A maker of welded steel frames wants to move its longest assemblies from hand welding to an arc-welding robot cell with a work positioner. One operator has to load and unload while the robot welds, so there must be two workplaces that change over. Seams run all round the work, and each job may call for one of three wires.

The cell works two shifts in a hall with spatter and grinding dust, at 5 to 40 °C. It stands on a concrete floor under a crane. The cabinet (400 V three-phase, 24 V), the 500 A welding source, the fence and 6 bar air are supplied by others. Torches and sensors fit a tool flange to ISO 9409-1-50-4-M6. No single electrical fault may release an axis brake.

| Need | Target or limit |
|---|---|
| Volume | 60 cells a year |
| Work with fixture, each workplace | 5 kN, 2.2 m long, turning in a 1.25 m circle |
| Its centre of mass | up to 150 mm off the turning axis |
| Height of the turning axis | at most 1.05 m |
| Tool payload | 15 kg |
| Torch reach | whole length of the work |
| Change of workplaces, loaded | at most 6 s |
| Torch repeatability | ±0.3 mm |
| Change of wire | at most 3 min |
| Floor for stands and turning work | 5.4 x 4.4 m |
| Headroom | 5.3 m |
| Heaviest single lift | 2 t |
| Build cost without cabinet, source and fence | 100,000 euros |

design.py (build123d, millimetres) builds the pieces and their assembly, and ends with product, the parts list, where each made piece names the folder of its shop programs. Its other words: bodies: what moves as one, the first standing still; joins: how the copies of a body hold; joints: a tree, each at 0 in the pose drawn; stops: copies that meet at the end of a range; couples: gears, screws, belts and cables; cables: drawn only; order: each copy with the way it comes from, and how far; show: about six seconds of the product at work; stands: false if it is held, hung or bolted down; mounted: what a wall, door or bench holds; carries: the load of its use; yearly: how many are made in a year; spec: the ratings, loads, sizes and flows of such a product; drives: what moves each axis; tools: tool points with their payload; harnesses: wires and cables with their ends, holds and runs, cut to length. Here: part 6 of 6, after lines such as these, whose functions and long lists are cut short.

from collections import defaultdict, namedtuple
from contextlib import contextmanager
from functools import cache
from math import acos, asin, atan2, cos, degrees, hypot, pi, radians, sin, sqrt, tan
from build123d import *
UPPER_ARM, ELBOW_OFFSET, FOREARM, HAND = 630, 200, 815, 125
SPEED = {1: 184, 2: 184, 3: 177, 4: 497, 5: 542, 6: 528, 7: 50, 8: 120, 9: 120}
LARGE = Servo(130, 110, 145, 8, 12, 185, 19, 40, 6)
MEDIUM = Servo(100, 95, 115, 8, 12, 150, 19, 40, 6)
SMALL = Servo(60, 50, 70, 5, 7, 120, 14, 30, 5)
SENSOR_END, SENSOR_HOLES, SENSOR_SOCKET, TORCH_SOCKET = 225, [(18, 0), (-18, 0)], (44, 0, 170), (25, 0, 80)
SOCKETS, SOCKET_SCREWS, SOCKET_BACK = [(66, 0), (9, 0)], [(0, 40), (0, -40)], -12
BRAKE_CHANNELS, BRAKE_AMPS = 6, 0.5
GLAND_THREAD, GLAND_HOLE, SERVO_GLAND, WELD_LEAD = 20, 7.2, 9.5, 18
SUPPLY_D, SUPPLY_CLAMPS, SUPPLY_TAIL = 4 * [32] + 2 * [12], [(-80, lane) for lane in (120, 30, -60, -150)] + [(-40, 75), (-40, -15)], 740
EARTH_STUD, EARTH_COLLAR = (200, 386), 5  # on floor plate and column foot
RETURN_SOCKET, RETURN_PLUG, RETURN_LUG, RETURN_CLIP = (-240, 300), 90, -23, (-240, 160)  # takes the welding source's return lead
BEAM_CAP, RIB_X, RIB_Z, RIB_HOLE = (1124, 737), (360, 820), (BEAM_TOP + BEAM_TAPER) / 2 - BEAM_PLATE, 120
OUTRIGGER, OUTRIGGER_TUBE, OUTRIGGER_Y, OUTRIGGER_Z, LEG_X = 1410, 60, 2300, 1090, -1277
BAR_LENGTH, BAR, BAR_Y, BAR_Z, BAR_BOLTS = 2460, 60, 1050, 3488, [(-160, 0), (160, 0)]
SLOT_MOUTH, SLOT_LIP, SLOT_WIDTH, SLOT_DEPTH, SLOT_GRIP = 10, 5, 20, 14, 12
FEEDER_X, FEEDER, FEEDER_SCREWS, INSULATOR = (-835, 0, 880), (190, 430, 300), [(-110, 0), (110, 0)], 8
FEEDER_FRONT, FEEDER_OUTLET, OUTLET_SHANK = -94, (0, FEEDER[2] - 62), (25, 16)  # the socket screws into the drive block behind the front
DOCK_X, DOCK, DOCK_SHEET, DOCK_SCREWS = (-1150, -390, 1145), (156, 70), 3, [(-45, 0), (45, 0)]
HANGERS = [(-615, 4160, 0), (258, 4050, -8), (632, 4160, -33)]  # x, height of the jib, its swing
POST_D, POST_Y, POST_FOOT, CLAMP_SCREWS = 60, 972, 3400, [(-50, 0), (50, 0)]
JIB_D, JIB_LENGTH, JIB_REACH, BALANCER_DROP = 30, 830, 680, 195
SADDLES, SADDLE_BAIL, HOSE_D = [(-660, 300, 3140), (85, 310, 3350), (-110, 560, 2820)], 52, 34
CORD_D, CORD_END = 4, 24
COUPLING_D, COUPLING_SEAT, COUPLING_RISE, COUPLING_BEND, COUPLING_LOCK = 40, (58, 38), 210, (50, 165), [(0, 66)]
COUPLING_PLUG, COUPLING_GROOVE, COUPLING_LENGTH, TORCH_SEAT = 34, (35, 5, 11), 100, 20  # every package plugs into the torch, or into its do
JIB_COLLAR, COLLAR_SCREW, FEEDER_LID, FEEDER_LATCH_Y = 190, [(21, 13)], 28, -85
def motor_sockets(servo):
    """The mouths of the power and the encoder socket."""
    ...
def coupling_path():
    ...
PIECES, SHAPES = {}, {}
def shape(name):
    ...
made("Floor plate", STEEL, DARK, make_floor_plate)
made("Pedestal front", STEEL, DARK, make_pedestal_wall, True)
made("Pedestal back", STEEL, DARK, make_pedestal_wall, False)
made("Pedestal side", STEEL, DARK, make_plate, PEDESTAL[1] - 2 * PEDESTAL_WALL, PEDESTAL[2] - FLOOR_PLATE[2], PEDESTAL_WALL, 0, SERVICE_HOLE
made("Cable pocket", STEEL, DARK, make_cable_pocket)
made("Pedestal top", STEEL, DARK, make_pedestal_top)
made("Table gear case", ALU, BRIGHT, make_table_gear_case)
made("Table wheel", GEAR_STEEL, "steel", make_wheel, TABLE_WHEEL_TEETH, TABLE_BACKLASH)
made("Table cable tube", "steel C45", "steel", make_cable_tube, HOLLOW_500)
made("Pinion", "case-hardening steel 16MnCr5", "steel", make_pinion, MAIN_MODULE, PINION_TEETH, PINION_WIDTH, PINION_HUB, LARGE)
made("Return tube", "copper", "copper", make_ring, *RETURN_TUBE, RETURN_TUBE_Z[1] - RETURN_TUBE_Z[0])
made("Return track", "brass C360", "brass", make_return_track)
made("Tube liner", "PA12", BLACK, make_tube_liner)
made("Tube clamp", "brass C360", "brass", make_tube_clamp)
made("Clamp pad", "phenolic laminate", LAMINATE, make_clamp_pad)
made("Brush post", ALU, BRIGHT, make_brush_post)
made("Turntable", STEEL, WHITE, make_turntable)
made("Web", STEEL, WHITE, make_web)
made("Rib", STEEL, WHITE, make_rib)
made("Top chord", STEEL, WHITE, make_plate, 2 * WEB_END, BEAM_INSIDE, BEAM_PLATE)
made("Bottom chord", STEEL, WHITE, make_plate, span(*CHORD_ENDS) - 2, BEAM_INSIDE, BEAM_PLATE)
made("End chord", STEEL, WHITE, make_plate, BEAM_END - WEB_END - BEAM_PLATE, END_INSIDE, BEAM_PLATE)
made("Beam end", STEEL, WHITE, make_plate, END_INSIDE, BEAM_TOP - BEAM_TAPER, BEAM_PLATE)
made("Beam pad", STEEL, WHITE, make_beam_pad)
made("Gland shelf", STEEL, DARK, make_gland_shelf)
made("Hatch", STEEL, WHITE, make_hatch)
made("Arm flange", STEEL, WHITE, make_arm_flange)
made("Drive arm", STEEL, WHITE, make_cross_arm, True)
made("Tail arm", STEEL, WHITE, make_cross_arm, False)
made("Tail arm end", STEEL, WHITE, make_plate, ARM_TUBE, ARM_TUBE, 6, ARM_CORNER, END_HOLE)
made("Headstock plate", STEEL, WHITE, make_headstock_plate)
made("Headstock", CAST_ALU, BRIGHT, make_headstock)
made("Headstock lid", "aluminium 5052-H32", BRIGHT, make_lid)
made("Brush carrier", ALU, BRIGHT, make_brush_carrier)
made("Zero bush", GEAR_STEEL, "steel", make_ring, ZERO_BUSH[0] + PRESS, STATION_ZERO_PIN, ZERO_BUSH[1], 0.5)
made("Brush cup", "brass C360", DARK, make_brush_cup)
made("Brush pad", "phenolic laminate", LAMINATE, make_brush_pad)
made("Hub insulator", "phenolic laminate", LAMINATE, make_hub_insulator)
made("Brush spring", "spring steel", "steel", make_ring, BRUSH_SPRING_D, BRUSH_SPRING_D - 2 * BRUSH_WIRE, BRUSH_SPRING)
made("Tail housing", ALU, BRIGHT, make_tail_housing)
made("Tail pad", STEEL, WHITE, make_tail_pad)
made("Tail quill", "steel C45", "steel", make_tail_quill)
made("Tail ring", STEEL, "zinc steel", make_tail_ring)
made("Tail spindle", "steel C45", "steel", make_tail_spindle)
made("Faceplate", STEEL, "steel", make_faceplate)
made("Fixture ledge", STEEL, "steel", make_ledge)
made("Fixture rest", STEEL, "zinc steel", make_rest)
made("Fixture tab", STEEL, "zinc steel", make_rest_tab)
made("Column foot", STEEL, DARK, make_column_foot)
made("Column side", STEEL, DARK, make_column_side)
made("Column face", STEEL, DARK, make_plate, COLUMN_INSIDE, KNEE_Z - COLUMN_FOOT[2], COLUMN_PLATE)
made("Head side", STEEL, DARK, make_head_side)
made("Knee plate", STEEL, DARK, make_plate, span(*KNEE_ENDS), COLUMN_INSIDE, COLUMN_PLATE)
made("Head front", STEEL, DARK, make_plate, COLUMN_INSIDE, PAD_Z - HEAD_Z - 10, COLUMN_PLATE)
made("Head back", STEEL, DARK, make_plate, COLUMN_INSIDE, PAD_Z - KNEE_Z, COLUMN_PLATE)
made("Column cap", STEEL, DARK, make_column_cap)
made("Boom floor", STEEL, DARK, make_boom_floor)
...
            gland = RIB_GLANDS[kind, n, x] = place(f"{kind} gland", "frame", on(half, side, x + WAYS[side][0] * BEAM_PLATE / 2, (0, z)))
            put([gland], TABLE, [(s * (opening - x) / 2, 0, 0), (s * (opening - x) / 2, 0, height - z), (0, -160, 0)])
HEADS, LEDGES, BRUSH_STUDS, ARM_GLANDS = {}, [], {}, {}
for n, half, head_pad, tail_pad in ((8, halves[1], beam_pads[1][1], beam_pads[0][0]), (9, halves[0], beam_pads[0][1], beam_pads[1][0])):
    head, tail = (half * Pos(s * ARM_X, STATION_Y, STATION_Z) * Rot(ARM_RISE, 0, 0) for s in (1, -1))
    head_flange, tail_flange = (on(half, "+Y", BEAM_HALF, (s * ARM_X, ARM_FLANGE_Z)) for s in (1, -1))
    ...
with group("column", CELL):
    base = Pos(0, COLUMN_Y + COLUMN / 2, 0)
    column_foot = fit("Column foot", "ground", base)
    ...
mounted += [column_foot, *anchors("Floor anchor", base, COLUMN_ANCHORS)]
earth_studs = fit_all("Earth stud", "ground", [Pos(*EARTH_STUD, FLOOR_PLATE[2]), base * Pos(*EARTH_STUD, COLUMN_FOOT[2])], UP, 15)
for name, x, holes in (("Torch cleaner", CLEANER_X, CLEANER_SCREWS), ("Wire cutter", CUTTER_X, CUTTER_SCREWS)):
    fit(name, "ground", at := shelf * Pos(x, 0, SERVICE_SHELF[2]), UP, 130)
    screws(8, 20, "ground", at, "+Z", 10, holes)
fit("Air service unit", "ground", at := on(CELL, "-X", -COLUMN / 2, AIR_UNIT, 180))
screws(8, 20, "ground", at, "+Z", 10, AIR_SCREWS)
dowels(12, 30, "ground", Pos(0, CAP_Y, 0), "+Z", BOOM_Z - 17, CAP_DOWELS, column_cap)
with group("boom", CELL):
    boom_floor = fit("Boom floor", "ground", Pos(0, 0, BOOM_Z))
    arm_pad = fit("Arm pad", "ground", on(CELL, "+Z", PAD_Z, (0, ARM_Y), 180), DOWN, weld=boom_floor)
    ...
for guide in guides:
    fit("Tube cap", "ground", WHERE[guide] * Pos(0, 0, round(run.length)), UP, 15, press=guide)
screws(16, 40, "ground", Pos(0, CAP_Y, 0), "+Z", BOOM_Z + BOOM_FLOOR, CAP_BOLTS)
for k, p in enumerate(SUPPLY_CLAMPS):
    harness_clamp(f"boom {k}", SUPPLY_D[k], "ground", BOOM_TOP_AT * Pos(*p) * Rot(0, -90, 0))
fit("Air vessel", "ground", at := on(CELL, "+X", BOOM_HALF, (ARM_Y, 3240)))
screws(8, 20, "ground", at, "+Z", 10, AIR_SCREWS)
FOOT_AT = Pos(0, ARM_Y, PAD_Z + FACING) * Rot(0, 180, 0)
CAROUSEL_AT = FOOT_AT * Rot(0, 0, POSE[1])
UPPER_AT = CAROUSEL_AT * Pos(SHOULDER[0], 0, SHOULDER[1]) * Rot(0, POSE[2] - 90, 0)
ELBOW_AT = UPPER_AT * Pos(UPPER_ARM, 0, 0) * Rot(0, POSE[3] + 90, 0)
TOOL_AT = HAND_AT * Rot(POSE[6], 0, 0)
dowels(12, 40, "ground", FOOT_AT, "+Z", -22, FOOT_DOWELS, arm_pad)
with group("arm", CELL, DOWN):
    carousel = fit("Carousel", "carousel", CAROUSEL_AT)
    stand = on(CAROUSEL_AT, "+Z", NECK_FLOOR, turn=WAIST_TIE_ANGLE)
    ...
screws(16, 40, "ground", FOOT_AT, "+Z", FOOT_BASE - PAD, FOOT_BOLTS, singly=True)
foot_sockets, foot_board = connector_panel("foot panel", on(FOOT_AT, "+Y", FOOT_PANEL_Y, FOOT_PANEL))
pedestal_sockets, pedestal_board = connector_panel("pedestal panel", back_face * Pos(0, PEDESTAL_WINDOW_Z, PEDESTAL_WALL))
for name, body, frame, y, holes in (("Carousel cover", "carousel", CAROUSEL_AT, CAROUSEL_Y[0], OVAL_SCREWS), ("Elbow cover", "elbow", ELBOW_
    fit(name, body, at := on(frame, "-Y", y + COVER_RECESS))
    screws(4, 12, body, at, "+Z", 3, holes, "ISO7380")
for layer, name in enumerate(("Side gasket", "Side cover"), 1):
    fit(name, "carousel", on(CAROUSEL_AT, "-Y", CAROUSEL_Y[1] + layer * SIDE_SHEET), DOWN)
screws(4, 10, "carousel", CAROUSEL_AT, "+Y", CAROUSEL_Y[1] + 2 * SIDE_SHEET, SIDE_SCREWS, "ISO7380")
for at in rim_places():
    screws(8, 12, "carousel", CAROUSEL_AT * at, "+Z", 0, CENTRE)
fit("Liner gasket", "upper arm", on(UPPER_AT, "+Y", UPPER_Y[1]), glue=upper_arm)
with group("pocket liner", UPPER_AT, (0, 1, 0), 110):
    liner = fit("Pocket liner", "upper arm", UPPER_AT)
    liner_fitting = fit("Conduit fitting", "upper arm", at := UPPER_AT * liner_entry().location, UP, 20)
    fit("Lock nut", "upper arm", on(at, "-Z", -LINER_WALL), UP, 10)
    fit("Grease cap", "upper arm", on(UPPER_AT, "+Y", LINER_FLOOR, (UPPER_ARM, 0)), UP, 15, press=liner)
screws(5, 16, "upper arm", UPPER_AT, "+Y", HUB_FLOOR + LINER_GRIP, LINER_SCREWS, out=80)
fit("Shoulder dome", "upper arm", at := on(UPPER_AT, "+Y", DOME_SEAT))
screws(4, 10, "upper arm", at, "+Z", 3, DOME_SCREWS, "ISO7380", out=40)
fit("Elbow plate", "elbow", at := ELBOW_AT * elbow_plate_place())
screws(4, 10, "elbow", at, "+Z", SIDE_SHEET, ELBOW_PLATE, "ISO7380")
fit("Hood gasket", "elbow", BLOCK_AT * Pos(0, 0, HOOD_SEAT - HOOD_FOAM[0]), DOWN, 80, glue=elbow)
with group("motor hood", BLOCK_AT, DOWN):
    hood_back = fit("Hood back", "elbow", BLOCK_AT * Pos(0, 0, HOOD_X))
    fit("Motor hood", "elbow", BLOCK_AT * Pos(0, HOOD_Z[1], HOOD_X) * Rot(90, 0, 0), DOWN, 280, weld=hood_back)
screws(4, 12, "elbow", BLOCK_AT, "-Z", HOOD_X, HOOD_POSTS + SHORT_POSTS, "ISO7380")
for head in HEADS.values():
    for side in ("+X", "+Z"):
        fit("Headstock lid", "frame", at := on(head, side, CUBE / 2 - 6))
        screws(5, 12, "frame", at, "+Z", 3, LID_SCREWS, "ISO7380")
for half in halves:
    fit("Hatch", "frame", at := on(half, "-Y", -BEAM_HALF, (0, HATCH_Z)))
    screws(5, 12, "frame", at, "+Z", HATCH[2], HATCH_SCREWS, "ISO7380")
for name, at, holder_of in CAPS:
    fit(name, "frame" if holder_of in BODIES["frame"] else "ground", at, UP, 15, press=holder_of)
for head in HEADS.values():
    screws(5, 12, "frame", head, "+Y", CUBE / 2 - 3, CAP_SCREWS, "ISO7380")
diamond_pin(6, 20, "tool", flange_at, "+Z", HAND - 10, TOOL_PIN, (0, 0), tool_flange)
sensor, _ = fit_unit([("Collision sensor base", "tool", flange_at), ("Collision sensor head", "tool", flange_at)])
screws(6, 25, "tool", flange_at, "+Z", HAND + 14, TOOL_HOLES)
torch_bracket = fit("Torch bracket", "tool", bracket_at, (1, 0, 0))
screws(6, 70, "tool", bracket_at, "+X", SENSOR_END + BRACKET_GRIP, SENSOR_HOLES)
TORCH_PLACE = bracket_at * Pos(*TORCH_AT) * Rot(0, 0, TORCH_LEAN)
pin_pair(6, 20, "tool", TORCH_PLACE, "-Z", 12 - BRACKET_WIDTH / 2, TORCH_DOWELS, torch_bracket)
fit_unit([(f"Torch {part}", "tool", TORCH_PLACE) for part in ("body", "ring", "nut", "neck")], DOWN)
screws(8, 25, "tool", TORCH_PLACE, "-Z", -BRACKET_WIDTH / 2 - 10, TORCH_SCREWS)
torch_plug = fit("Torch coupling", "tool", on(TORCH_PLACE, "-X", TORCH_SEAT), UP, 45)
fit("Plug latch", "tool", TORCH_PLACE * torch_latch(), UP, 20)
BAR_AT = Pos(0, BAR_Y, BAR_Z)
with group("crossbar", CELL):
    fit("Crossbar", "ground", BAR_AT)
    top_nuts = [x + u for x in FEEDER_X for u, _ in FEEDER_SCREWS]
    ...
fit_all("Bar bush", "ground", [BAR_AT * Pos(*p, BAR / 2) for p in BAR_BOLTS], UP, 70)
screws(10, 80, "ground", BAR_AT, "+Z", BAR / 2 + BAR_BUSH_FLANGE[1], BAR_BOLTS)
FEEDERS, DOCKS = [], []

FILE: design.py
for x in FEEDER_X:
    fit("Insulator", "ground", at := on(BAR_AT, "+Z", BAR / 2, (x, 0)))
    FEEDERS.append(fit_unit([(f"Feeder {part}", "ground", at * Pos(0, 0, INSULATOR)) for part in ("latched case" if x == FEEDER_X[2] else "case", "socket")]))
    insulated_screws(8, 30, "ground", at, "+Z", SLOT_GRIP, FEEDER_SCREWS)
for x in DOCK_X:
    fit("Dock frame", "ground", at := on(BAR_AT, "-Y", -BAR / 2, (x, 0)))
    DOCKS.append(fit_unit([("Dock coupling", "ground", at), ("Dock valve box", "ground", at)], UP, 75)[0])
    screws(8, 25, "ground", at, "+Z", SLOT_GRIP, DOCK_SCREWS)
PARKED = fit_all("Hose coupling", "ground", [WHERE[dock] for dock in DOCKS[:2]], (0, 1, 0), 160)
fit_all("Plug latch", "ground", [on(WHERE[dock], "+Z", DOCK[1], *COUPLING_LOCK) for dock in DOCKS], UP, 20)
BALANCERS = []
for x, height, swing in HANGERS:
    clamp = fit("Flange clamp", "ground", at := Pos(x, POST_Y, BAR_Z), UP, 120)
    screws(8, 25, "ground", at, "-Y", BAR_Y - BAR / 2 - POST_Y - SLOT_GRIP, CLAMP_SCREWS)
    post = fit("Hanger post" if height == HANGERS[0][1] else "Short hanger post", "ground", Pos(x, POST_Y, POST_FOOT), UP, 200, clamp=clamp)
    top = Pos(x, POST_Y, height) * Rot(0, 0, swing)
    clamp = fit("Tee clamp", "ground", top, UP, 130, clamp=post)
    with group(f"jib {len(BALANCERS) + 1}", top, (0, -1, 0), 150):
        jib = fit("Jib", "ground", on(top, "-Y", 70), clamp=clamp)
        fit("Jib collar", "ground", at := on(top, "-Y", -JIB_COLLAR), DOWN, 300, clamp=jib)
        screws(6, 20, "ground", at, "-X", -8, COLLAR_SCREW)
    hung = top * Pos(0, -JIB_REACH, -BALANCER_DROP)
    fit("Balancer hanger", "ground", top * Pos(0, -JIB_REACH, 0), (0, -1, 0), 110, clamp=jib)
    fit("Balancer", "ground", hung, DOWN, 16)
    fit("Post cap", "ground", on(WHERE[post], "-Z", 0), UP, 15, press=post)
    for end in (("-Z", 0), ("+Z", JIB_LENGTH)):
        fit("Jib cap", "ground", on(WHERE[jib], *end), UP, 15, press=jib)
    BALANCERS.append(point(hung, 0, 0, -96))
for k, p in enumerate(SADDLES, 1):
    fit("Hose saddle", f"saddle {k}", Pos(*p), DOWN)
    JOINTS.append({"name": f"saddle {k}", "type": "ball", "on": "ground", "moves": f"saddle {k}", "at": point(Pos(*p), 0, 0, SADDLE_BAIL), "axis": UP, "slack": True})


# ======== Wiring. The control cabinet stands apart; its cables end at the sockets in the foot and in the pedestal.
# Motor rail: nine servo channels in the cabinet, 400 V three-phase; 6 A (18 A peak) for axes 1, 2, 7, 8 and 9, 3.2 A (10 A) for axis 3 and
#   1.5 A (4.5 A) for axes 4 to 6. They come in by each panel's first socket and a screened cable for each motor, whose screen ends
#   with its earth core. The stop buttons cut these channels and the brake rail.
# Brake rail: 24 V 10 A from the cabinet's safety contactor, by each panel's second socket and a brake lead to the brake board's 4 A fuse.
#   The nine brakes take 0.5 A each, 4.5 A in all. LIFTn from the servo channel closes the switch under its coil; PERMITn from the
#   safety controller, by a lead and a plug of its own, closes the one over it, so that no single fault lifts a brake. A 24 V
#   Zener diode quenches the coil. With the brakes shut the coils float: a shorted switch or a chafed core then shows at the cabinet on CHECK.
# Encoder rail: 5 V 0.1 A and RS-485 from each servo channel, by the second socket and a screened cable for each motor.
#   Each screen has a pin at both ends. The encoder also reports its motor's thermal protector.
# Sensor rail: 24 V 0.2 A. The safety switch tells that axis 7 stands in station, and in which; the zero switch checks its
#   encoder on the way. Both reach the cabinet by the pedestal's second socket;
#   the collision sensor reaches it by its lead and the hose package.
#   The welding source feeds the wire feeders (42 V 8 A) by their supply packages.
# Weld circuit: 500 A by supply package, feeder, hose package and torch to the work; back by faceplate, earth brushes and each station's
#   own 120 mm2 lead to the tube clamp, down the return tube, and by two more brushes and one lead to the return socket: no weld lead
#   bends or twists. Faceplates, brush cups, tube, socket and feeders are insulated from the frame, so no
#   bearing or earth core carries any of it. Bolted faces and the studs' seats are masked from paint; the brush tracks take copper paste.
MOTOR_AMPS = {LARGE: 6, MEDIUM: 3.2, SMALL: 1.5}
SERVOS = {1: LARGE, 2: LARGE, 3: MEDIUM, 4: SMALL, 5: SMALL, 6: SMALL, 7: LARGE, 8: LARGE, 9: LARGE}
TORSION = "torsion 360 deg/m each way"
BRAKE_PAIR, EARTH_WIRE = {"kind": f"2x0.25 PTFE twisted robot cable 600 V, {TORSION}", "d": 2.6}, "0.75 mm2 PTFE flex 600 V green-yellow"
LIGHT_CABLE, HEAVY_CABLE = ({"kind": f"4x{size} screened PTFE robot cable 600 V, {TORSION}", "d": d} for size, d in ((0.34, 4.1), (0.75, 5.1)))
WELD_CABLE = "120 mm2 flex black"  # H01N2-D, 500 A in free air


def plug_on(copy, kind, at, out, row=(0, 1, 0), **more):
    return {"on": copy, "by": kind, "at": point(WHERE[copy], *at), "out": way(WHERE[copy], out), "row": way(WHERE[copy], row), **more}


def hold(frame, at, along, **by):
    return {**by, "at": point(frame, *at), "along": way(frame, along)}


def led(frame, *points):
    return [point(frame, *p) for p in points]


def covered(cover, *via):
    return {"via": list(via), "cover": cover}


def drive_harness(name, after, axes, sockets, board, holds, runs):
    """Power, brake and encoder of each axis, from a panel to the motors."""
    pairs = 2 * len(axes)
    ends = {"power": plug_on(sockets[0], f"Mini-Fit 2x{pairs}", (0, 0, SOCKET_BACK), DOWN), "brakes": {"board": board, "ref": "J2"},
            "encoders": plug_on(sockets[1], f"JST PHD 2x{(5 * len(axes) + 1) // 2}", (8, 0, SOCKET_BACK), DOWN, keyed="green label")}
    cables = []
    for k, n in enumerate(axes):
        servo = SERVOS[n]
        power, encoder = motor_sockets(servo)
        more = {"keyed": f"coding insert and label {n}", "fitted_in_place": True}
        ends[f"m{n}"] = plug_on(MOTORS[n][1], "Mini-Fit 2x3" if servo is SMALL else "M17 6", power, (1, 0, 0), **more)
        ends[f"e{n}"] = plug_on(MOTORS[n][2], "Micro-Fit 2x3" if servo is SMALL else "M12 5", encoder, (1, 0, 0), **more)
        phases = [[f"{phase}{n}", str(4 * k + pin), str(pin), colour, MOTOR_AMPS[servo]] for pin, (phase, colour) in enumerate(zip("UVW", ("brown", "black", "grey")), 1)]
        phases.append(["PE", str(4 * k + 4), "4", "green-yellow"])
        cables.append({**(HEAVY_CABLE if servo is LARGE else LIGHT_CABLE), "from": "power", "to": f"m{n}", "cores": phases})
        cables.append({**BRAKE_PAIR, "from": "brakes", "to": f"m{n}",
                       "cores": [[f"FEED{k + 1}", str(k + 1 + BRAKE_CHANNELS), "5", "red", BRAKE_AMPS], [f"BRAKE{k + 1}", str(k + 1), "6", "blue", BRAKE_AMPS]]})
        cores = zip(("5V", "0V", "DATA+", "DATA-", "SCREEN"), ("brown", "white", "green", "yellow", "grey"))
        cables.append({"kind": f"5x0.14 screened robot cable, two twisted pairs and drain, {TORSION}", "d": 4.4, "from": "encoders", "to": f"e{n}",
                       "cores": [[f"E{n}_{net}", str(5 * k + pin), str(pin), colour, 0.1] for pin, (net, colour) in enumerate(cores, 1)]})
    return {"name": name, "after": after, "ends": ends, "holds": holds, "runs": runs, "cables": cables}


def brake_lead(name, channels, socket, board):
    pins = {**{n: (f"LIFT{n}", "white", 0.01) for n in range(1, channels + 1)},
            BRAKE_CHANNELS + 1: ("+24V", "red", channels * BRAKE_AMPS), BRAKE_CHANNELS + 2: ("GND", "blue", channels * BRAKE_AMPS),
            BRAKE_CHANNELS + 3: ("CHECK", "yellow", 0.01)}
    return {"name": name, "after": board, "ends": {"panel": plug_on(socket, "Micro-Fit 2x5", (-8, -16, SOCKET_BACK), DOWN), "board": {"board": board, "ref": "J1"}},
            "runs": [covered("ties", "panel", 120, "board")],
            "wires": [[net, f"panel.{pin}", f"board.{pin}", f"AWG22 PTFE {colour}", amps] for pin, (net, colour, amps) in pins.items()]}


def permit_lead(name, channels, socket, board):
    return {"name": name, "after": board, "runs": [covered("sleeve", "panel", 135, "board")],
            "ends": {"panel": plug_on(socket, "JST PHD 2x3", (8, -24, SOCKET_BACK), DOWN), "board": {"board": board, "ref": "J3"}},
            "wires": [[f"PERMIT{n}", f"panel.{n}", f"board.{n}", "AWG22 PTFE orange", 0.01] for n in range(1, channels + 1)]}


def switch_lead(name, net, kind, d, ends, run, holds=(), pins=("24V", "A", "0V", "B")):
    """Both channels of a switch, from the first end to the second."""
    nets = zip(pins, ("brown", "white", "blue", "black"))
    cores = [[f"{net}_{channel}", str(pin), str(pin), colour, 0.05] for pin, (channel, colour) in enumerate(nets, 1)]
    return {"name": name, "ends": ends, "holds": dict(holds), "runs": [run], "cables": [{"kind": kind, "d": d, "from": run[0], "to": run[-1], "cores": cores}]}


def clamped(*names):
    return {name: hold(WHERE[CLAMPS[name]], (0, 0, 0), UP, by=CLAMPS[name]) for name in names}


ARM_HARNESS = drive_harness("Arm", tool_flange, range(1, 7), foot_sockets, foot_board, {
    "panel": hold(FOOT_AT, (0, 100, 100), UP),
    **clamped("foot", "waist", "shoulder", "upper arm"),
    "holder": hold(WHERE[liner_fitting], (0, 0, 20), UP, by=liner_fitting),
    "fitting": hold(WHERE[fitting], (0, 0, 20), DOWN, by=fitting),
    "elbow": hold(ELBOW_AT, (-26, -20, 70), (-1, 0, 0)),
}, [
    covered("sleeve", "power", 125, "panel"), ["encoders", 135, "panel"], covered("sleeve", "brakes", 150, "panel"),
    covered("braid", "panel", 180, *led(FOOT_AT, (0, 50, 35)), "foot"),
    covered("sleeve", "foot", 290, *led(FOOT_AT, (-12, -50, 48), (-45, -125, 85), (-72, -150, 135)), "m1"),
    ["foot", 290, *led(FOOT_AT, (-30, -40, 45), (-90, -115, 55), (-114, -150, 92)), "e1"],
    # Both clamps of axis 1 are closed with that axis at -60, toward the work, on the untwisted bundle
    covered("braid", "foot", 450, "waist"),
    covered("sleeve", "waist", 210, *led(CAROUSEL_AT, (10, -30, 530), (45, -75, 500), (85, -100, 495)), "m2"),
    ["waist", 270, *led(CAROUSEL_AT, (0, -40, 540), (30, -105, 505), (80, -138, 498)), "e2"],
    covered("braid", "waist", 455, *led(CAROUSEL_AT, (22, -22, 580), (95, -92, 675), (165, -152, 706), (208, -166, 704), (239, -152, 701)), "shoulder"),
    # Both clamps of axis 2 are closed with that axis in the middle of its range, on the straight, untwisted bundle, with the braid's
    # marker thread at each clamp's tab. The cables lie loose in the braid, with no tie between the clamps
    covered("braid", "shoulder", 325, "upper arm"),
    covered("braid", "upper arm", 645, *led(UPPER_AT, (12, 243, 5), (40, 255, 17), (74, 236, 31), (125, 205, 50), (300, 170, 60), (480, 175, 10)), "holder"),
    covered("conduit 23", "holder", 900, *led(UPPER_AT, (625, 325, 10), (645, 435, 110), (610, 295, 192)), "fitting"),
    covered("braid", "fitting", 295, *led(ELBOW_AT, (165, -5, 84), (90, -24, 84)), "elbow"),
    covered("sleeve", "elbow", 205, *led(ELBOW_AT, (-95, -32, 55), (-138, -45, 5)), "m3"),
    ["elbow", 210, *led(ELBOW_AT, (-90, -50, 60), (-138, -80, 15)), "e3"],
    covered("sleeve", "elbow", 115, "m4"), ["elbow", 135, "e4"], covered("sleeve", "elbow", 145, "m5"), ["elbow", 155, "e5"],
    covered("sleeve", "elbow", 250, *led(ELBOW_AT, (-95, -70, 82), (-135, -82, 150), (-150, -70, 195)), "m6"),
    ["elbow", 305, *led(ELBOW_AT, (-110, -55, 62), (-165, -70, 110), (-177, -85, 170)), "e6"],
])
# Each link that carries a motor is earthed through it; the upper arm has a stud of its own
ARM_HARNESS["ends"]["stud"] = plug_on(arm_stud, "ring M6", (0, 0, EARTH_COLLAR), (-1, 0, 0), UP)
ARM_HARNESS["runs"].append(["holder", 165, *led(UPPER_AT, (490, 185, -12), (465, 172, -28)), "stud"])
ARM_HARNESS["wires"] = [["PE", "m2.4", "stud.1", EARTH_WIRE]]

# From the shelf's glands on, the stations' cables lie in a closed, spatter-proof sleeve
station_holds, station_runs = {}, []
for n, s, gland in zip((8, 9), (-1, 1), glands):
    station_holds[f"gland {n}"] = hold(WHERE[gland], (0, 0, 12), UP, by=gland)
    for k, x in enumerate(RIB_X, 1):
        station_holds[f"rib {n}{k}"] = hold(WHERE[RIB_GLANDS["Servo", n, x]], (0, 0, 12), UP, by=RIB_GLANDS["Servo", n, x])
    station_holds[f"head {n}"] = hold(HEADS[n], (10, -240, -20), (0, 1, 0))
    station_runs += [
        covered("braid", "table", 612, *led(TABLE, (s * 6, 0, 490)), f"gland {n}"),
        covered("sleeve", f"gland {n}", 360, *led(TABLE, (s * 42, 0, 708), (s * 80, 0, 742), (s * 200, 0, 698)), f"rib {n}1", 490, f"rib {n}2", 1265,
                *led(TABLE, (s * 1380, 0, 690), (s * 1500, s * 130, 740)), f"head {n}"),
        covered("sleeve", f"head {n}", 120, f"m{n}"), [f"head {n}", 130, f"e{n}"]]
POSITIONER_HARNESS = drive_harness("Positioner", "@tail bearing 9", range(7, 10), pedestal_sockets, pedestal_board, {
    "panel": hold(CELL, (-20, 230, 75), (0, -1, 0)), **clamped("table"), **station_holds,
}, [
    covered("sleeve", "power", 148, "panel"), ["encoders", 145, "panel"], covered("sleeve", "brakes", 140, "panel"),
    covered("braid", "panel", 275, [0, 60, 30], "table"),
    covered("sleeve", "panel", 265, [-70, 185, 95], [-185, 175, 140], "m7"), ["panel", 270, [-70, 175, 80], [-180, 170, 105], "e7"],
    *station_runs,
])

SWITCH_LEADS = [
    switch_lead("Safety switch", "SAFE", "4x0.75 cable", GLAND_HOLE - 0.5,
                {"panel": plug_on(pedestal_sockets[1], "Micro-Fit 2x2", (-8, 6, SOCKET_BACK), DOWN, keyed="yellow label"), "switch": plug_on(safety_switch, "lead", (60, 0, 9), (1, 0, 0))},
                ["panel", 445, [-60, 300, 100], [-270, 250, 45], "safety 1", 284, "safety 2", 270, [-305, -290, 32], "safety 3", 545,
                 [-140, -325, 90], [-128, -325, 260], [-128, -325, 380], [-165, -295, 411], "switch"], clamped("safety 1", "safety 2", "safety 3")),
    switch_lead("Zero switch", "ZERO", "4x0.75 cable", GLAND_HOLE - 0.5,
                {"panel": plug_on(pedestal_sockets[1], "Micro-Fit 2x2", (-8, 22, SOCKET_BACK), DOWN, keyed="white label", fitted_in_place=True),
                 "switch": plug_on(zero_switch, "lead", (0, -12, 24), (0, -1, 0), (1, 0, 0))},
                ["panel", 470, [60, 290, 135], [270, 250, 50], "zero 1", 152, "zero 2", 525, [260, -120, 45], [60, -200, 100], "gland", 165, [0, -385, 130], "switch"],
                {"gland": hold(WHERE[pocket_gland], (0, 0, 12), UP, by=pocket_gland), **clamped("zero 1", "zero 2")}),
    switch_lead("Collision sensor", "CRASH", "4x0.25 cable", 4.4,
                {"torch": plug_on(torch_plug, "M8 4", TORCH_SOCKET, (1, 0, 0), DOWN, keyed="male"), "sensor": plug_on(sensor, "M8 4", SENSOR_SOCKET, (1, 0, 0), keyed="female")},
                ["torch", 85, "sensor"], pins=("A", "A_IN", "B", "B_IN")),
]
HARNESSES = [ARM_HARNESS, POSITIONER_HARNESS, *SWITCH_LEADS,
             brake_lead("Arm brake lead", 6, foot_sockets[1], foot_board), brake_lead("Positioner brake lead", 3, pedestal_sockets[1], pedestal_board),
             permit_lead("Arm permit lead", 6, foot_sockets[1], foot_board), permit_lead("Positioner permit lead", 3, pedestal_sockets[1], pedestal_board)]
for lead in SWITCH_LEADS[:2]:
    lead["after"] = pocket_gland


def duct(x, y):
    return {"by": "open", "at": [x, y, 0], "out": UP}


def outgoing(name, start, reach, length, net, size):
    """A single lead that goes down into the floor duct, toward the cabinet or the welding source."""
    x, y, _ = start["at"]
    return {"name": name, "ends": {"cell": start, "duct": duct(x, y + reach)},
            "runs": [["cell", length, "duct"]], "wires": [[net, "cell.1", "duct.1", size]]}


HARNESSES += [outgoing(f"{name} earth", plug_on(stud, "ring M6", (0, 0, EARTH_COLLAR), (0, 1, 0), UP), 60, 70, "PE", "6 mm2 green-yellow")
              for name, stud in zip(("Pedestal", "Column"), earth_studs)]
HARNESSES.append(outgoing("Weld return", plug_on(return_socket, "lead", (0, 0, RETURN_PLUG), UP), 130, 360, "WELD-", WELD_CABLE))


def weld_return(n, s, stud):
    """From a station's brushes through arm and beam to the clamp of the return tube."""
    glands = {"arm": ARM_GLANDS[n], "outer rib": RIB_GLANDS["Weld", n, RIB_X[1]], "inner rib": RIB_GLANDS["Weld", n, RIB_X[0]]}
    return {"name": f"Station return {n}", "after": "@tail bearing 9",
            "ends": {"brushes": plug_on(BRUSH_STUDS[n], "ring M10", (0, 0, EARTH_COLLAR), (-1, 0, 0), UP, fitted_in_place=True),
                     "tube": plug_on(stud, "ring M10", (0, 0, EARTH_COLLAR), (s, 0, 0), UP, fitted_in_place=True)},
            "holds": {name: hold(WHERE[gland], (0, 0, 12), UP, by=gland) for name, gland in glands.items()},
            "runs": [["brushes", 255, *led(HEADS[n], (-230, -280, -76)), "arm", 1225, *led(HEADS[n], (-70, -420, -70), (-40, -700, -45)), *led(TABLE, (s * 1400, 0, 640)),
                      "outer rib", 490, "inner rib", 325, "tube"]],
            "wires": [["WELD-", "brushes.1", "tube.1", WELD_CABLE]]}


HARNESSES += [weld_return(*lead) for lead in zip((8, 9), (-1, 1), return_studs)]
HARNESSES.append({"name": "Table return", "after": pocket_gland, "holds": clamped("return"),
                  "ends": {"brushes": plug_on(table_stud, "ring M10", (0, 0, EARTH_COLLAR), (0, 1, 0), UP), "socket": plug_on(return_socket, "ring M12", (0, 0, RETURN_LUG), (0, -1, 0), DOWN)},
                  "runs": [["brushes", 470, [145, 215, 50], "return", 134, "socket"]], "wires": [["WELD-", "brushes.1", "socket.1", WELD_CABLE]]})


def supply(name, k, feeder, x, z, length, kind="black welding interconnect cable", via=()):
    """From the back of a feeder along the boom, toward the welding source, which stands apart."""
    start, clamp = plug_on(feeder, "lead", (x, FEEDER[1] - 100, z), (0, 1, 0), (1, 0, 0)), f"boom {k}"
    end = {"by": "open", "at": point(WHERE[CLAMPS[clamp]], 0, 0, SUPPLY_TAIL), "out": way(WHERE[CLAMPS[clamp]], DOWN)}
    return {"name": name, "ends": {"feeder": start, "source": end}, "holds": clamped(clamp), "runs": [["feeder", length, *via, clamp, SUPPLY_TAIL + 2, "source"]],
            "cables": [{"kind": kind, "d": SUPPLY_D[k], "from": "feeder", "to": "source"}]}


HARNESSES += [supply(f"Supply package {k + 1}", k, FEEDERS[k][0], 0, 170, length) for k, length in enumerate((1060, 665, 1195))]
HARNESSES.append(supply("Wire conduit", 3, FEEDERS[2][0], -50, 270, 1050, "blue PU hose 32x24"))
HARNESSES += [supply(f"Wire conduit {k + 1}", k + 4, FEEDERS[k][0], 50, 110, length, "black PU hose 12x8", via) for k, (length, via) in enumerate(((1060, [[-200, 1650, 3580]]), (615, [])))]

# Air, 6 bar: from the floor duct by the service unit to the torch cleaner, whose valve block also works the wire cutter. The blow-out
#   vessel is filled by supply package 2. Cleaner and docks take their 24 V signals from the cabinet and from their feeders.
AIR_HOSE, CONTROL_LEAD = {"kind": "black PU hose 8x6", "d": 8}, {"kind": "black 8x0.25 control cable", "d": 6, "amps": 0.5}


def line(name, kind, start, end, *via, **holds):
    return {"name": name, "ends": {"start": start, "end": end}, "holds": holds, "runs": [["start", *via, "end"]], "cables": [{**kind, "from": "start", "to": "end"}]}


def port(copy, kind, x, y, z):
    return plug_on(copy, kind, (x, y, z), (0, 1, 0), (1, 0, 0))


def feeder_port(k, kind, side, y):
    return plug_on(FEEDERS[k][0], kind, (side * FEEDER[0] / 2, y, 50), (side, 0, 0))


air_in, air_out = (plug_on("Air service unit-1", "fitting", (45 * s, 82, 54), (s, 0, 0)) for s in (-1, 1))
BEHIND_OUTRIGGER = OUTRIGGER_Y + OUTRIGGER_TUBE / 2
HARNESSES += [
    line("Air supply", AIR_HOSE, air_in, duct(-430, 2480), 1725, [-300, 2470, 1500], [-300, 2480, 400]),
    line("Cleaner air", AIR_HOSE, air_out, port("Torch cleaner-1", "fitting", 118, 55, 60),
         695, [-290, 2240, 1540], [-275, 2290, 1300], [-290, 2340, 1140], "mount", 520, [-660, 2380, 1100], [-760, 2450, 1170],
         mount=hold(CELL, (-420, BEHIND_OUTRIGGER + 4, OUTRIGGER_Z), (-1, 0, 0), by="glue", on=outrigger)),
    line("Cutter air", AIR_HOSE, port("Torch cleaner-1", "fitting", -118, 55, 100), port("Wire cutter-1", "fitting", 0, 40, 100), 290),
    line("Cleaner control", CONTROL_LEAD, port("Torch cleaner-1", "M12 8", 0, 55, 40), duct(LEG_X, 2420), 605, [-1000, 2490, 1120], [-1250, 2370, 1020], "mount", 935,
         mount=hold(CELL, (LEG_X, BEHIND_OUTRIGGER + 3, 900), DOWN, by="glue", on=leg)),
    line("Blow-out air", AIR_HOSE, feeder_port(1, "fitting", 1, 140), port("Air vessel-1", "fitting", 0, 160, 150), 350),
]
for k, (feeder_x, x, length) in enumerate(zip(FEEDER_X, DOCK_X, (455, 525, 415))):
    valves = plug_on(f"Dock valve box-{k + 1}", "lead", (0, -105, 30), (0, -1, 0), (1, 0, 0))
    HARNESSES.append(line(f"Dock lead {k + 1}", CONTROL_LEAD, feeder_port(k, "M12 8", 1 if x > feeder_x else -1, 70), valves,
                          length, *led(BAR_AT, (x, 50, -40), (x, -10, -150))))


# ======== Hose packages (wire liner, gas, water and weld lead in one jacket) and balancer cords
# Each feeder holds another wire. To change it, the setter parks the torch's package in its dock and plugs the next one into the torch
OUTLETS = [plug_on(socket, "lead", (0, -150, FEEDER_OUTLET[1]), (0, -1, 0), (1, 0, 0)) for _, socket in FEEDERS]

def parked(k, length, to_saddle, to_dock):
    """Hangs in two loops, from its feeder through the saddle to the dock."""
    saddle = led(Pos(*SADDLES[k]), (60, 0, -6), (0, 0, 0), (-60, 0, -6))
    return {"name": f"Parked hose package {k + 1}", "ends": {"feeder": OUTLETS[k], "dock": plug_on(PARKED[k], "lead", coupling_path() @ 1, coupling_path() % 1, (1, 0, 0))},
            "runs": [["feeder", length, *to_saddle, *saddle, *to_dock, "dock"]], "cables": [{"kind": "black welding torch cable, flex", "d": HOSE_D, "from": "feeder", "to": "dock"}]}


HARNESSES += [
    parked(0, 3530, [[-790, 740, 3490], [-740, 600, 3090], [-650, 480, 2790], [-555, 420, 2705], [-465, 360, 2830], [-510, 320, 3060]],
           [[-870, 400, 3070], [-1045, 520, 2980], [-1170, 680, 3210], [-1165, 820, 3600]]),
    parked(1, 3400, [[60, 740, 3500], [80, 600, 3040], [130, 480, 2815], [240, 380, 2980], [235, 330, 3235]],
           [[-110, 400, 3290], [-205, 540, 3110], [-285, 660, 3080], [-365, 790, 3480]]),
]


def working_hose(points, start, end):
    """Through (body, point) in turn, leaving along start and arriving along end."""
    places = [Vector(p) for _, p in points]
    ways = [start, *((-1, 0, 0) if tuple(b) in SADDLES else tuple((c - a).normalized()) for a, b, c in zip(places, places[1:], places[2:])), end]
    return {"d": HOSE_D, "finish": "black rubber", "through": [[body, list(p), [round(v, 3) for v in w]] for (body, p), w in zip(points, ways)]}


HOSE = working_hose([*(("ground", p) for p in (OUTLETS[2]["at"], (830, 750, 3440), (740, 700, 3070), (555, 650, 2825), (355, 600, 2755), (110, 575, 2805), SADDLES[2], (-310, 620, 2645))),
                     ("upper arm", (-475, 700, 2380)), ("elbow", (-680, 780, 2140)), ("forearm", (-945, 880, 1945)), ("tool", point(WHERE[torch_plug], 0, 0, COUPLING_LENGTH))],
                    OUTLETS[2]["out"], way(TORCH_PLACE, (1, 0, 0)))
CORDS = [{"d": CORD_D, "finish": "steel", "through": [["ground", top, list((Vector(x, y, z + SADDLE_BAIL) - Vector(top)).normalized())],
                                                       *([f"saddle {k}", [x, y, z + high], DOWN] for high in (SADDLE_BAIL + 10, CORD_END))]}
         for k, (top, (x, y, z)) in enumerate(zip(BALANCERS, SADDLES), 1)]

# Rated and peak torque at each axis, N m: the lesser of motor x ratio x efficiency and what the reducer bears
TORQUE = {1: (880, 2450), 2: (880, 2450), 3: (400, 1030), 4: (54, 160), 5: (33, 73), 6: (17, 39), 7: (2200, 6700), 8: (1000, 2500), 9: (1000, 2500)}
TURNS_WITH = {5: {"with": "axis 4"}, 6: {"with": "axis 4"}}  # motor 6 turns with axis 5 too


def copies(name):
    return [at * shape(name) for at in PLACES[name]]


if __name__ == "__main__":
    assembly = Compound(children=[
        *copies("Floor plate"),  # Floor plate
        *copies("Pedestal front"),  # Pedestal front
        *copies("Pedestal back"),  # Pedestal back
        *copies("Pedestal side"),  # Pedestal side
        *copies("Cable pocket"),  # Cable pocket
        *copies("Pedestal top"),  # Pedestal top
        *copies("Harness clamp 7"),  # Harness clamp 7
        *copies("Screw M5x8"),  # Screw M5x8
        *copies("Harness clamp 18"),  # Harness clamp 18
        *copies("Table reducer case"),  # Table reducer case
        *copies("Table reducer output"),  # Table reducer output
        *copies("Table centre gear"),  # Table centre gear
        *copies("Lip seal"),  # Lip seal
        *copies("Grease plug"),  # Grease plug
        *copies("Table wheel"),  # Table wheel
        *copies("Screw M6x16"),  # Screw M6x16
        *copies("Table gear case"),  # Table gear case
        *copies("Hard washer 12"),  # Hard washer 12
        *copies("Screw M12x100"),  # Screw M12x100
        *copies("Table cable tube"),  # Table cable tube
        *copies("Brush post"),  # Brush post
        *copies("Screw M8x60"),  # Screw M8x60
        *copies("Return tube"),  # Return tube
        *copies("Return track"),  # Return track
        *copies("Tube liner"),  # Tube liner
        *copies("Brush pad"),  # Brush pad
        *copies("Brush cup"),  # Brush cup
        *copies("Brush spring"),  # Brush spring
        *copies("Earth brush"),  # Earth brush
        *copies("Brush stud"),  # Brush stud
        *copies("Insulating washer 8"),  # Insulating washer 8
        *copies("Large motor stator"),  # Large motor stator
        *copies("Large motor brake"),  # Large motor brake
        *copies("Large motor encoder"),  # Large motor encoder
        *copies("Large motor rotor"),  # Large motor rotor
        *copies("Pinion"),  # Pinion
        *copies("Set screw"),  # Set screw
        *copies("Screw M8x25"),  # Screw M8x25
        *copies("Table tie bracket"),  # Table tie bracket
        *copies("Harness clamp 15"),  # Harness clamp 15
        *copies("Screw M5x10"),  # Screw M5x10
        *copies("Nut M5"),  # Nut M5
        *copies("Safety switch"),  # Safety switch
        *copies("Screw M5x20"),  # Screw M5x20
        *copies("Zero switch"),  # Zero switch
        *copies("Weld return socket"),  # Weld return socket
        *copies("Weld return bush"),  # Weld return bush
        *copies("Cable gland"),  # Cable gland
        *copies("Pedestal anchor"),  # Pedestal anchor
        *copies("Turntable"),  # Turntable
        *copies("Web"),  # Web
        *copies("Rib"),  # Rib
        *copies("Gland shelf"),  # Gland shelf
        *copies("Bottom chord"),  # Bottom chord
        *copies("Top chord"),  # Top chord
        *copies("Beam pad"),  # Beam pad
        *copies("End chord"),  # End chord
        *copies("Beam end"),  # Beam end
        *copies("Switch actuator"),  # Switch actuator
        *copies("Zero reflector"),  # Zero reflector
        *copies("Screw M16x40"),  # Screw M16x40
        *copies("Clamp pad"),  # Clamp pad
        *copies("Tube clamp"),  # Tube clamp
        *copies("Screw M8x40"),  # Screw M8x40
        *copies("Screw M8x50"),  # Screw M8x50
        *copies("Servo gland"),  # Servo gland
        *copies("Weld gland"),  # Weld gland
        *copies("Arm flange"),  # Arm flange
        *copies("Drive arm"),  # Drive arm
        *copies("Headstock plate"),  # Headstock plate
        *copies("Dowel 12x40"),  # Dowel 12x40
        *copies("Bolt M16x45"),  # Bolt M16x45
        *copies("Dowel 8x24"),  # Dowel 8x24
        *copies("Headstock"),  # Headstock
        *copies("Screw M12x35"),  # Screw M12x35
        *copies("Station reducer case"),  # Station reducer case
        *copies("Station reducer output"),  # Station reducer output
        *copies("Station input gear"),  # Station input gear
        *copies("Screw M6x50"),  # Screw M6x50
        *copies("Diamond pin 8x24"),  # Diamond pin 8x24
        *copies("Brush carrier"),  # Brush carrier
        *copies("Zero bush"),  # Zero bush
        *copies("Zero pin"),  # Zero pin
        *copies("Hub insulator"),  # Hub insulator
        *copies("Faceplate"),  # Faceplate
        *copies("Insulating washer 12"),  # Insulating washer 12
        *copies("Fixture ledge"),  # Fixture ledge
        *copies("Screw M12x60"),  # Screw M12x60
        *copies("Fixture rest"),  # Fixture rest
        *copies("Fixture tab"),  # Fixture tab
        *copies("Tail arm"),  # Tail arm
        *copies("Tail arm end"),  # Tail arm end
        *copies("Tail pad"),  # Tail pad
        *copies("Tail housing"),  # Tail housing
        *copies("Tail quill"),  # Tail quill
        *copies("Bearing 6012 inner ring"),  # Bearing 6012 inner ring
        *copies("Bearing 6012 outer ring"),  # Bearing 6012 outer ring
        *copies("Tail ring"),  # Tail ring
        *copies("Screw M5x16"),  # Screw M5x16
        *copies("Tail spindle"),  # Tail spindle
        *copies("Circlip 60"),  # Circlip 60
        *copies("Screw M10x35"),  # Screw M10x35
        *copies("Column foot"),  # Column foot
        *copies("Column side"),  # Column side
        *copies("Column face"),  # Column face
        *copies("Head side"),  # Head side
        *copies("Knee plate"),  # Knee plate
        *copies("Head front"),  # Head front
        *copies("Head back"),  # Head back
        *copies("Column cap"),  # Column cap
        *copies("Outrigger"),  # Outrigger
        *copies("Outrigger leg"),  # Outrigger leg
        *copies("Leg foot"),  # Leg foot
        *copies("Service shelf"),  # Service shelf
        *copies("Floor anchor"),  # Floor anchor
        *copies("Earth stud"),  # Earth stud
        *copies("Torch cleaner"),  # Torch cleaner
        *copies("Screw M8x20"),  # Screw M8x20
        *copies("Wire cutter"),  # Wire cutter
        *copies("Air service unit"),  # Air service unit
        *copies("Dowel 12x30"),  # Dowel 12x30
        *copies("Boom floor"),  # Boom floor
        *copies("Arm pad"),  # Arm pad
        *copies("Boom side"),  # Boom side
        *copies("Boom nose"),  # Boom nose
        *copies("Boom back"),  # Boom back
        *copies("Boom top"),  # Boom top
        *copies("Bar deck"),  # Bar deck
        *copies("Mast post"),  # Mast post
        *copies("Mast brace"),  # Mast brace
        *copies("Guide tube"),  # Guide tube
        *copies("Tube cap"),  # Tube cap
        *copies("Harness clamp 32"),  # Harness clamp 32
        *copies("Harness clamp 12"),  # Harness clamp 12
        *copies("Air vessel"),  # Air vessel
        *copies("Carousel"),  # Carousel
        *copies("Short tie bracket"),  # Short tie bracket
        *copies("Screw M5x25"),  # Screw M5x25
        *copies("Waist reducer case"),  # Waist reducer case
        *copies("Waist reducer output"),  # Waist reducer output
        *copies("Arm centre gear"),  # Arm centre gear
        *copies("Arm wheel"),  # Arm wheel
        *copies("Waist ring"),  # Waist ring
        *copies("Diamond pin 12x30"),  # Diamond pin 12x30
        *copies("Waist stop"),  # Waist stop
        *copies("Buffer sleeve"),  # Buffer sleeve
        *copies("Hard washer 8"),  # Hard washer 8
        *copies("Arm cable tube"),  # Arm cable tube
        *copies("Tall tie bracket"),  # Tall tie bracket
        *copies("Harness clamp 20"),  # Harness clamp 20
        *copies("Shoulder reducer case"),  # Shoulder reducer case
        *copies("Shoulder reducer output"),  # Shoulder reducer output
        *copies("Shoulder stop"),  # Shoulder stop
        *copies("Buffer"),  # Buffer
        *copies("Shoulder tie bracket"),  # Shoulder tie bracket
        *copies("Harness clamp 16"),  # Harness clamp 16
        *copies("Upper arm"),  # Upper arm
        *copies("Shoulder thrust ring"),  # Shoulder thrust ring
        *copies("Screw M12x45"),  # Screw M12x45
        *copies("Upper arm tie bracket"),  # Upper arm tie bracket
        *copies("Screw M5x8 with thread lock"),  # Screw M5x8 with thread lock
        *copies("Elbow thrust ring"),  # Elbow thrust ring
        *copies("Button screw M5x8"),  # Button screw M5x8
        *copies("Elbow housing"),  # Elbow housing
        *copies("Elbow reducer case"),  # Elbow reducer case
        *copies("Elbow reducer output"),  # Elbow reducer output
        *copies("Screw M6x35"),  # Screw M6x35
        *copies("Elbow stop"),  # Elbow stop
        *copies("Screw M10x30"),  # Screw M10x30
        *copies("Medium motor stator"),  # Medium motor stator
        *copies("Medium motor brake"),  # Medium motor brake
        *copies("Medium motor encoder"),  # Medium motor encoder
        *copies("Medium motor rotor"),  # Medium motor rotor
        *copies("Elbow input gear"),  # Elbow input gear
        *copies("Screw M6x30"),  # Screw M6x30
        *copies("Conduit fitting"),  # Conduit fitting
        *copies("Screw M10x50"),  # Screw M10x50
        *copies("Forearm"),  # Forearm
        *copies("Roll reducer case"),  # Roll reducer case
        *copies("Roll reducer output"),  # Roll reducer output
        *copies("Roll wave generator"),  # Roll wave generator
        *copies("Roll shaft"),  # Roll shaft
        *copies("Key 4"),  # Key 4
        *copies("Bearing 6803 inner ring"),  # Bearing 6803 inner ring
        *copies("Bearing 6803 outer ring"),  # Bearing 6803 outer ring
        *copies("Bend shaft"),  # Bend shaft
        *copies("Spiral ring"),  # Spiral ring
        *copies("Bend shim"),  # Bend shim
        *copies("Steady bush"),  # Steady bush
        *copies("Bend bevel pinion"),  # Bend bevel pinion
        *copies("Bearing MR128 inner ring"),  # Bearing MR128 inner ring
        *copies("Bearing MR128 outer ring"),  # Bearing MR128 outer ring
        *copies("Circlip 17"),  # Circlip 17
        *copies("Twist shaft"),  # Twist shaft
        *copies("Twist shim"),  # Twist shim
        *copies("Twist bevel pinion"),  # Twist bevel pinion
        *copies("Gear cheek"),  # Gear cheek
        *copies("Bearing 688 inner ring"),  # Bearing 688 inner ring
        *copies("Bearing 688 outer ring"),  # Bearing 688 outer ring
        *copies("Long bearing spacer"),  # Long bearing spacer
        *copies("Bend spindle"),  # Bend spindle
        *copies("Key 2"),  # Key 2
        *copies("Bend bevel gear"),  # Bend bevel gear
        *copies("Bend reducer case"),  # Bend reducer case
        *copies("Bend reducer output"),  # Bend reducer output
        *copies("Bend wave generator"),  # Bend wave generator
        *copies("Screw M4x20"),  # Screw M4x20
        *copies("Cheek gear"),  # Cheek gear
        *copies("Idler gear"),  # Idler gear
        *copies("Hand"),  # Hand
        *copies("Hand shaft"),  # Hand shaft
        *copies("Circlip 8"),  # Circlip 8
        *copies("Bearing 608 inner ring"),  # Bearing 608 inner ring
        *copies("Bearing 608 outer ring"),  # Bearing 608 outer ring
        *copies("Pinion spacer"),  # Pinion spacer
        *copies("Hand sleeve"),  # Hand sleeve
        *copies("Twist reducer case"),  # Twist reducer case
        *copies("Twist reducer output"),  # Twist reducer output
        *copies("Twist wave generator"),  # Twist wave generator
        *copies("Screw M3x25"),  # Screw M3x25
        *copies("Trunnion"),  # Trunnion
        *copies("Bearing spacer"),  # Bearing spacer
        *copies("Cross spindle"),  # Cross spindle
        *copies("Twist bevel gear"),  # Twist bevel gear
        *copies("Wrist root"),  # Wrist root
        *copies("Dowel 5x16"),  # Dowel 5x16
        *copies("Belt cheek"),  # Belt cheek
        *copies("Bearing 6808 inner ring"),  # Bearing 6808 inner ring
        *copies("Bearing 6808 outer ring"),  # Bearing 6808 outer ring
        *copies("Cheek pulley"),  # Cheek pulley
        *copies("Twist belt"),  # Twist belt
        *copies("Washer screw"),  # Washer screw
        *copies("Tension hub"),  # Tension hub
        *copies("Tension roller"),  # Tension roller
        *copies("Screw M4x16"),  # Screw M4x16
        *copies("Cheek gasket"),  # Cheek gasket
        *copies("Cheek cover"),  # Cheek cover
        *copies("Button screw M3x10"),  # Button screw M3x10
        *copies("Wrist grease plug"),  # Wrist grease plug
        *copies("Screw M6x20"),  # Screw M6x20
        *copies("Screw M5x30"),  # Screw M5x30
        *copies("Roll shaft pulley"),  # Roll shaft pulley
        *copies("Circlip 36"),  # Circlip 36
        *copies("Roll belt"),  # Roll belt
        *copies("Shaft pulley"),  # Shaft pulley
        *copies("Shaft coupling hub"),  # Shaft coupling hub
        *copies("Bend belt"),  # Bend belt
        *copies("Dowel 6x20"),  # Dowel 6x20
        *copies("Diamond pin 6x20"),  # Diamond pin 6x20
        *copies("Motor block"),  # Motor block
        *copies("Motor slide"),  # Motor slide
        *copies("Small motor stator"),  # Small motor stator
        *copies("Small motor brake"),  # Small motor brake
        *copies("Small motor encoder"),  # Small motor encoder
        *copies("Small motor rotor"),  # Small motor rotor
        *copies("Screw M5x12"),  # Screw M5x12
        *copies("Roll motor pulley"),  # Roll motor pulley
        *copies("Motor pulley"),  # Motor pulley
        *copies("Motor coupling hub"),  # Motor coupling hub
        *copies("Hood post"),  # Hood post
        *copies("Short hood post"),  # Short hood post
        *copies("Diamond pin 4x10"),  # Diamond pin 4x10
        *copies("Tool flange"),  # Tool flange
        *copies("Screw M4x12"),  # Screw M4x12
        *copies("Foot"),  # Foot
        *copies("Connector panel"),  # Connector panel
        *copies("Panel socket"),  # Panel socket
        *copies("Signal socket"),  # Signal socket
        *copies("Screw M4x8"),  # Screw M4x8
        *copies("Standoff"),  # Standoff
        *copies("Brake board"),  # Brake board
        *copies("Button screw M3x8"),  # Button screw M3x8
        *copies("Button screw M5x12"),  # Button screw M5x12
        *copies("Carousel cover"),  # Carousel cover
        *copies("Button screw M4x12"),  # Button screw M4x12
        *copies("Elbow cover"),  # Elbow cover
        *copies("Side gasket"),  # Side gasket
        *copies("Side cover"),  # Side cover
        *copies("Button screw M4x10"),  # Button screw M4x10
        *copies("Screw M8x12"),  # Screw M8x12
        *copies("Liner gasket"),  # Liner gasket
        *copies("Pocket liner"),  # Pocket liner
        *copies("Lock nut"),  # Lock nut
        *copies("Grease cap"),  # Grease cap
        *copies("Shoulder dome"),  # Shoulder dome
        *copies("Elbow plate"),  # Elbow plate
        *copies("Hood gasket"),  # Hood gasket
        *copies("Hood back"),  # Hood back
        *copies("Motor hood"),  # Motor hood
        *copies("Headstock lid"),  # Headstock lid
        *copies("Hatch"),  # Hatch
        *copies("Hand hole cap"),  # Hand hole cap
        *copies("Service cap"),  # Service cap
        *copies("Sight hole cap"),  # Sight hole cap
        *copies("Headstock cap"),  # Headstock cap
        *copies("Tail cap"),  # Tail cap
        *copies("Outrigger cap"),  # Outrigger cap
        *copies("Collision sensor base"),  # Collision sensor base
        *copies("Collision sensor head"),  # Collision sensor head
        *copies("Screw M6x25"),  # Screw M6x25
        *copies("Torch bracket"),  # Torch bracket
        *copies("Screw M6x70"),  # Screw M6x70
        *copies("Torch body"),  # Torch body
        *copies("Torch ring"),  # Torch ring
        *copies("Torch nut"),  # Torch nut
        *copies("Torch neck"),  # Torch neck
        *copies("Torch coupling"),  # Torch coupling
        *copies("Plug latch"),  # Plug latch
        *copies("Crossbar"),  # Crossbar
        *copies("Slot nut"),  # Slot nut
        *copies("Bar bush"),  # Bar bush
        *copies("Screw M10x80"),  # Screw M10x80
        *copies("Insulator"),  # Insulator
        *copies("Feeder case"),  # Feeder case
        *copies("Feeder socket"),  # Feeder socket
        *copies("Screw M8x30"),  # Screw M8x30
        *copies("Feeder latched case"),  # Feeder latched case
        *copies("Dock frame"),  # Dock frame
        *copies("Dock coupling"),  # Dock coupling
        *copies("Dock valve box"),  # Dock valve box
        *copies("Hose coupling"),  # Hose coupling
        *copies("Flange clamp"),  # Flange clamp
        *copies("Hanger post"),  # Hanger post
        *copies("Tee clamp"),  # Tee clamp
        *copies("Jib"),  # Jib
        *copies("Jib collar"),  # Jib collar
        *copies("Balancer hanger"),  # Balancer hanger
        *copies("Balancer"),  # Balancer
        *copies("Post cap"),  # Post cap
        *copies("Jib cap"),  # Jib cap
        *copies("Short hanger post"),  # Short hanger post
        *copies("Hose saddle"),  # Hose saddle
    ])

product = {
    "name": "Overhead arc-welding robot cell with two-station positioner",
    "yearly": 60,
    "pieces": PIECES,
    "bodies": BODIES,
    "joins": JOINS,
    "joints": sorted(JOINTS, key=lambda joint: (not joint["name"].startswith("axis"), joint["name"])),
    "stops": STOPS,
    "couples": COUPLES,
    "drives": [{"joint": f"axis {n}", "by": [MOTORS[n][0], MOTORS[n][3]], "rated": rated, "peak": peak, "speed": SPEED[n], "brake": True, **TURNS_WITH.get(n, {})}
               for n, (rated, peak) in TORQUE.items()],
    # Axis 5 holds the full payload without end while its centre lies within 90 of the flange
    "tools": [{"on": tool_flange, "at": point(TOOL_AT, HAND, 0, 0), "payload_kg": 15}],
    "carries": [{"on": LEDGES[:2], "newtons": 5000}, {"on": LEDGES[2:], "newtons": 5000}],
    "cables": [HOSE, *CORDS],
    "harnesses": HARNESSES,
    "order": STEPS[0],
    "show": [
        {"move": {"axis 1": -25, "axis 2": -22, "axis 3": 38, "axis 4": 25, "axis 5": 25, "axis 6": -40, "axis 9": 45}, "seconds": 1},
        {"move": {"axis 1": -90, "axis 2": -34, "axis 3": 72, "axis 4": 0, "axis 5": -10, "axis 6": 30, "axis 9": 120, "axis 8": 60}, "seconds": 1.2, "steady": True},
        {"move": {"axis 1": -155, "axis 2": -22, "axis 3": 38, "axis 4": -25, "axis 5": 25, "axis 6": 100, "axis 9": 180, "axis 8": 120}, "seconds": 1.2, "steady": True},
        {"move": {"axis 1": -90, "axis 2": 0, "axis 3": 0, "axis 4": 0, "axis 5": 0, "axis 6": 0}, "seconds": 0.8},
        {"move": {"axis 7": 180, "axis 1": 0, "axis 8": 0, "axis 9": 0}, "seconds": 3.6},
    ],
    "stands": False,
    "mounted": mounted,
    "spec": {"grams": 3200000},
}
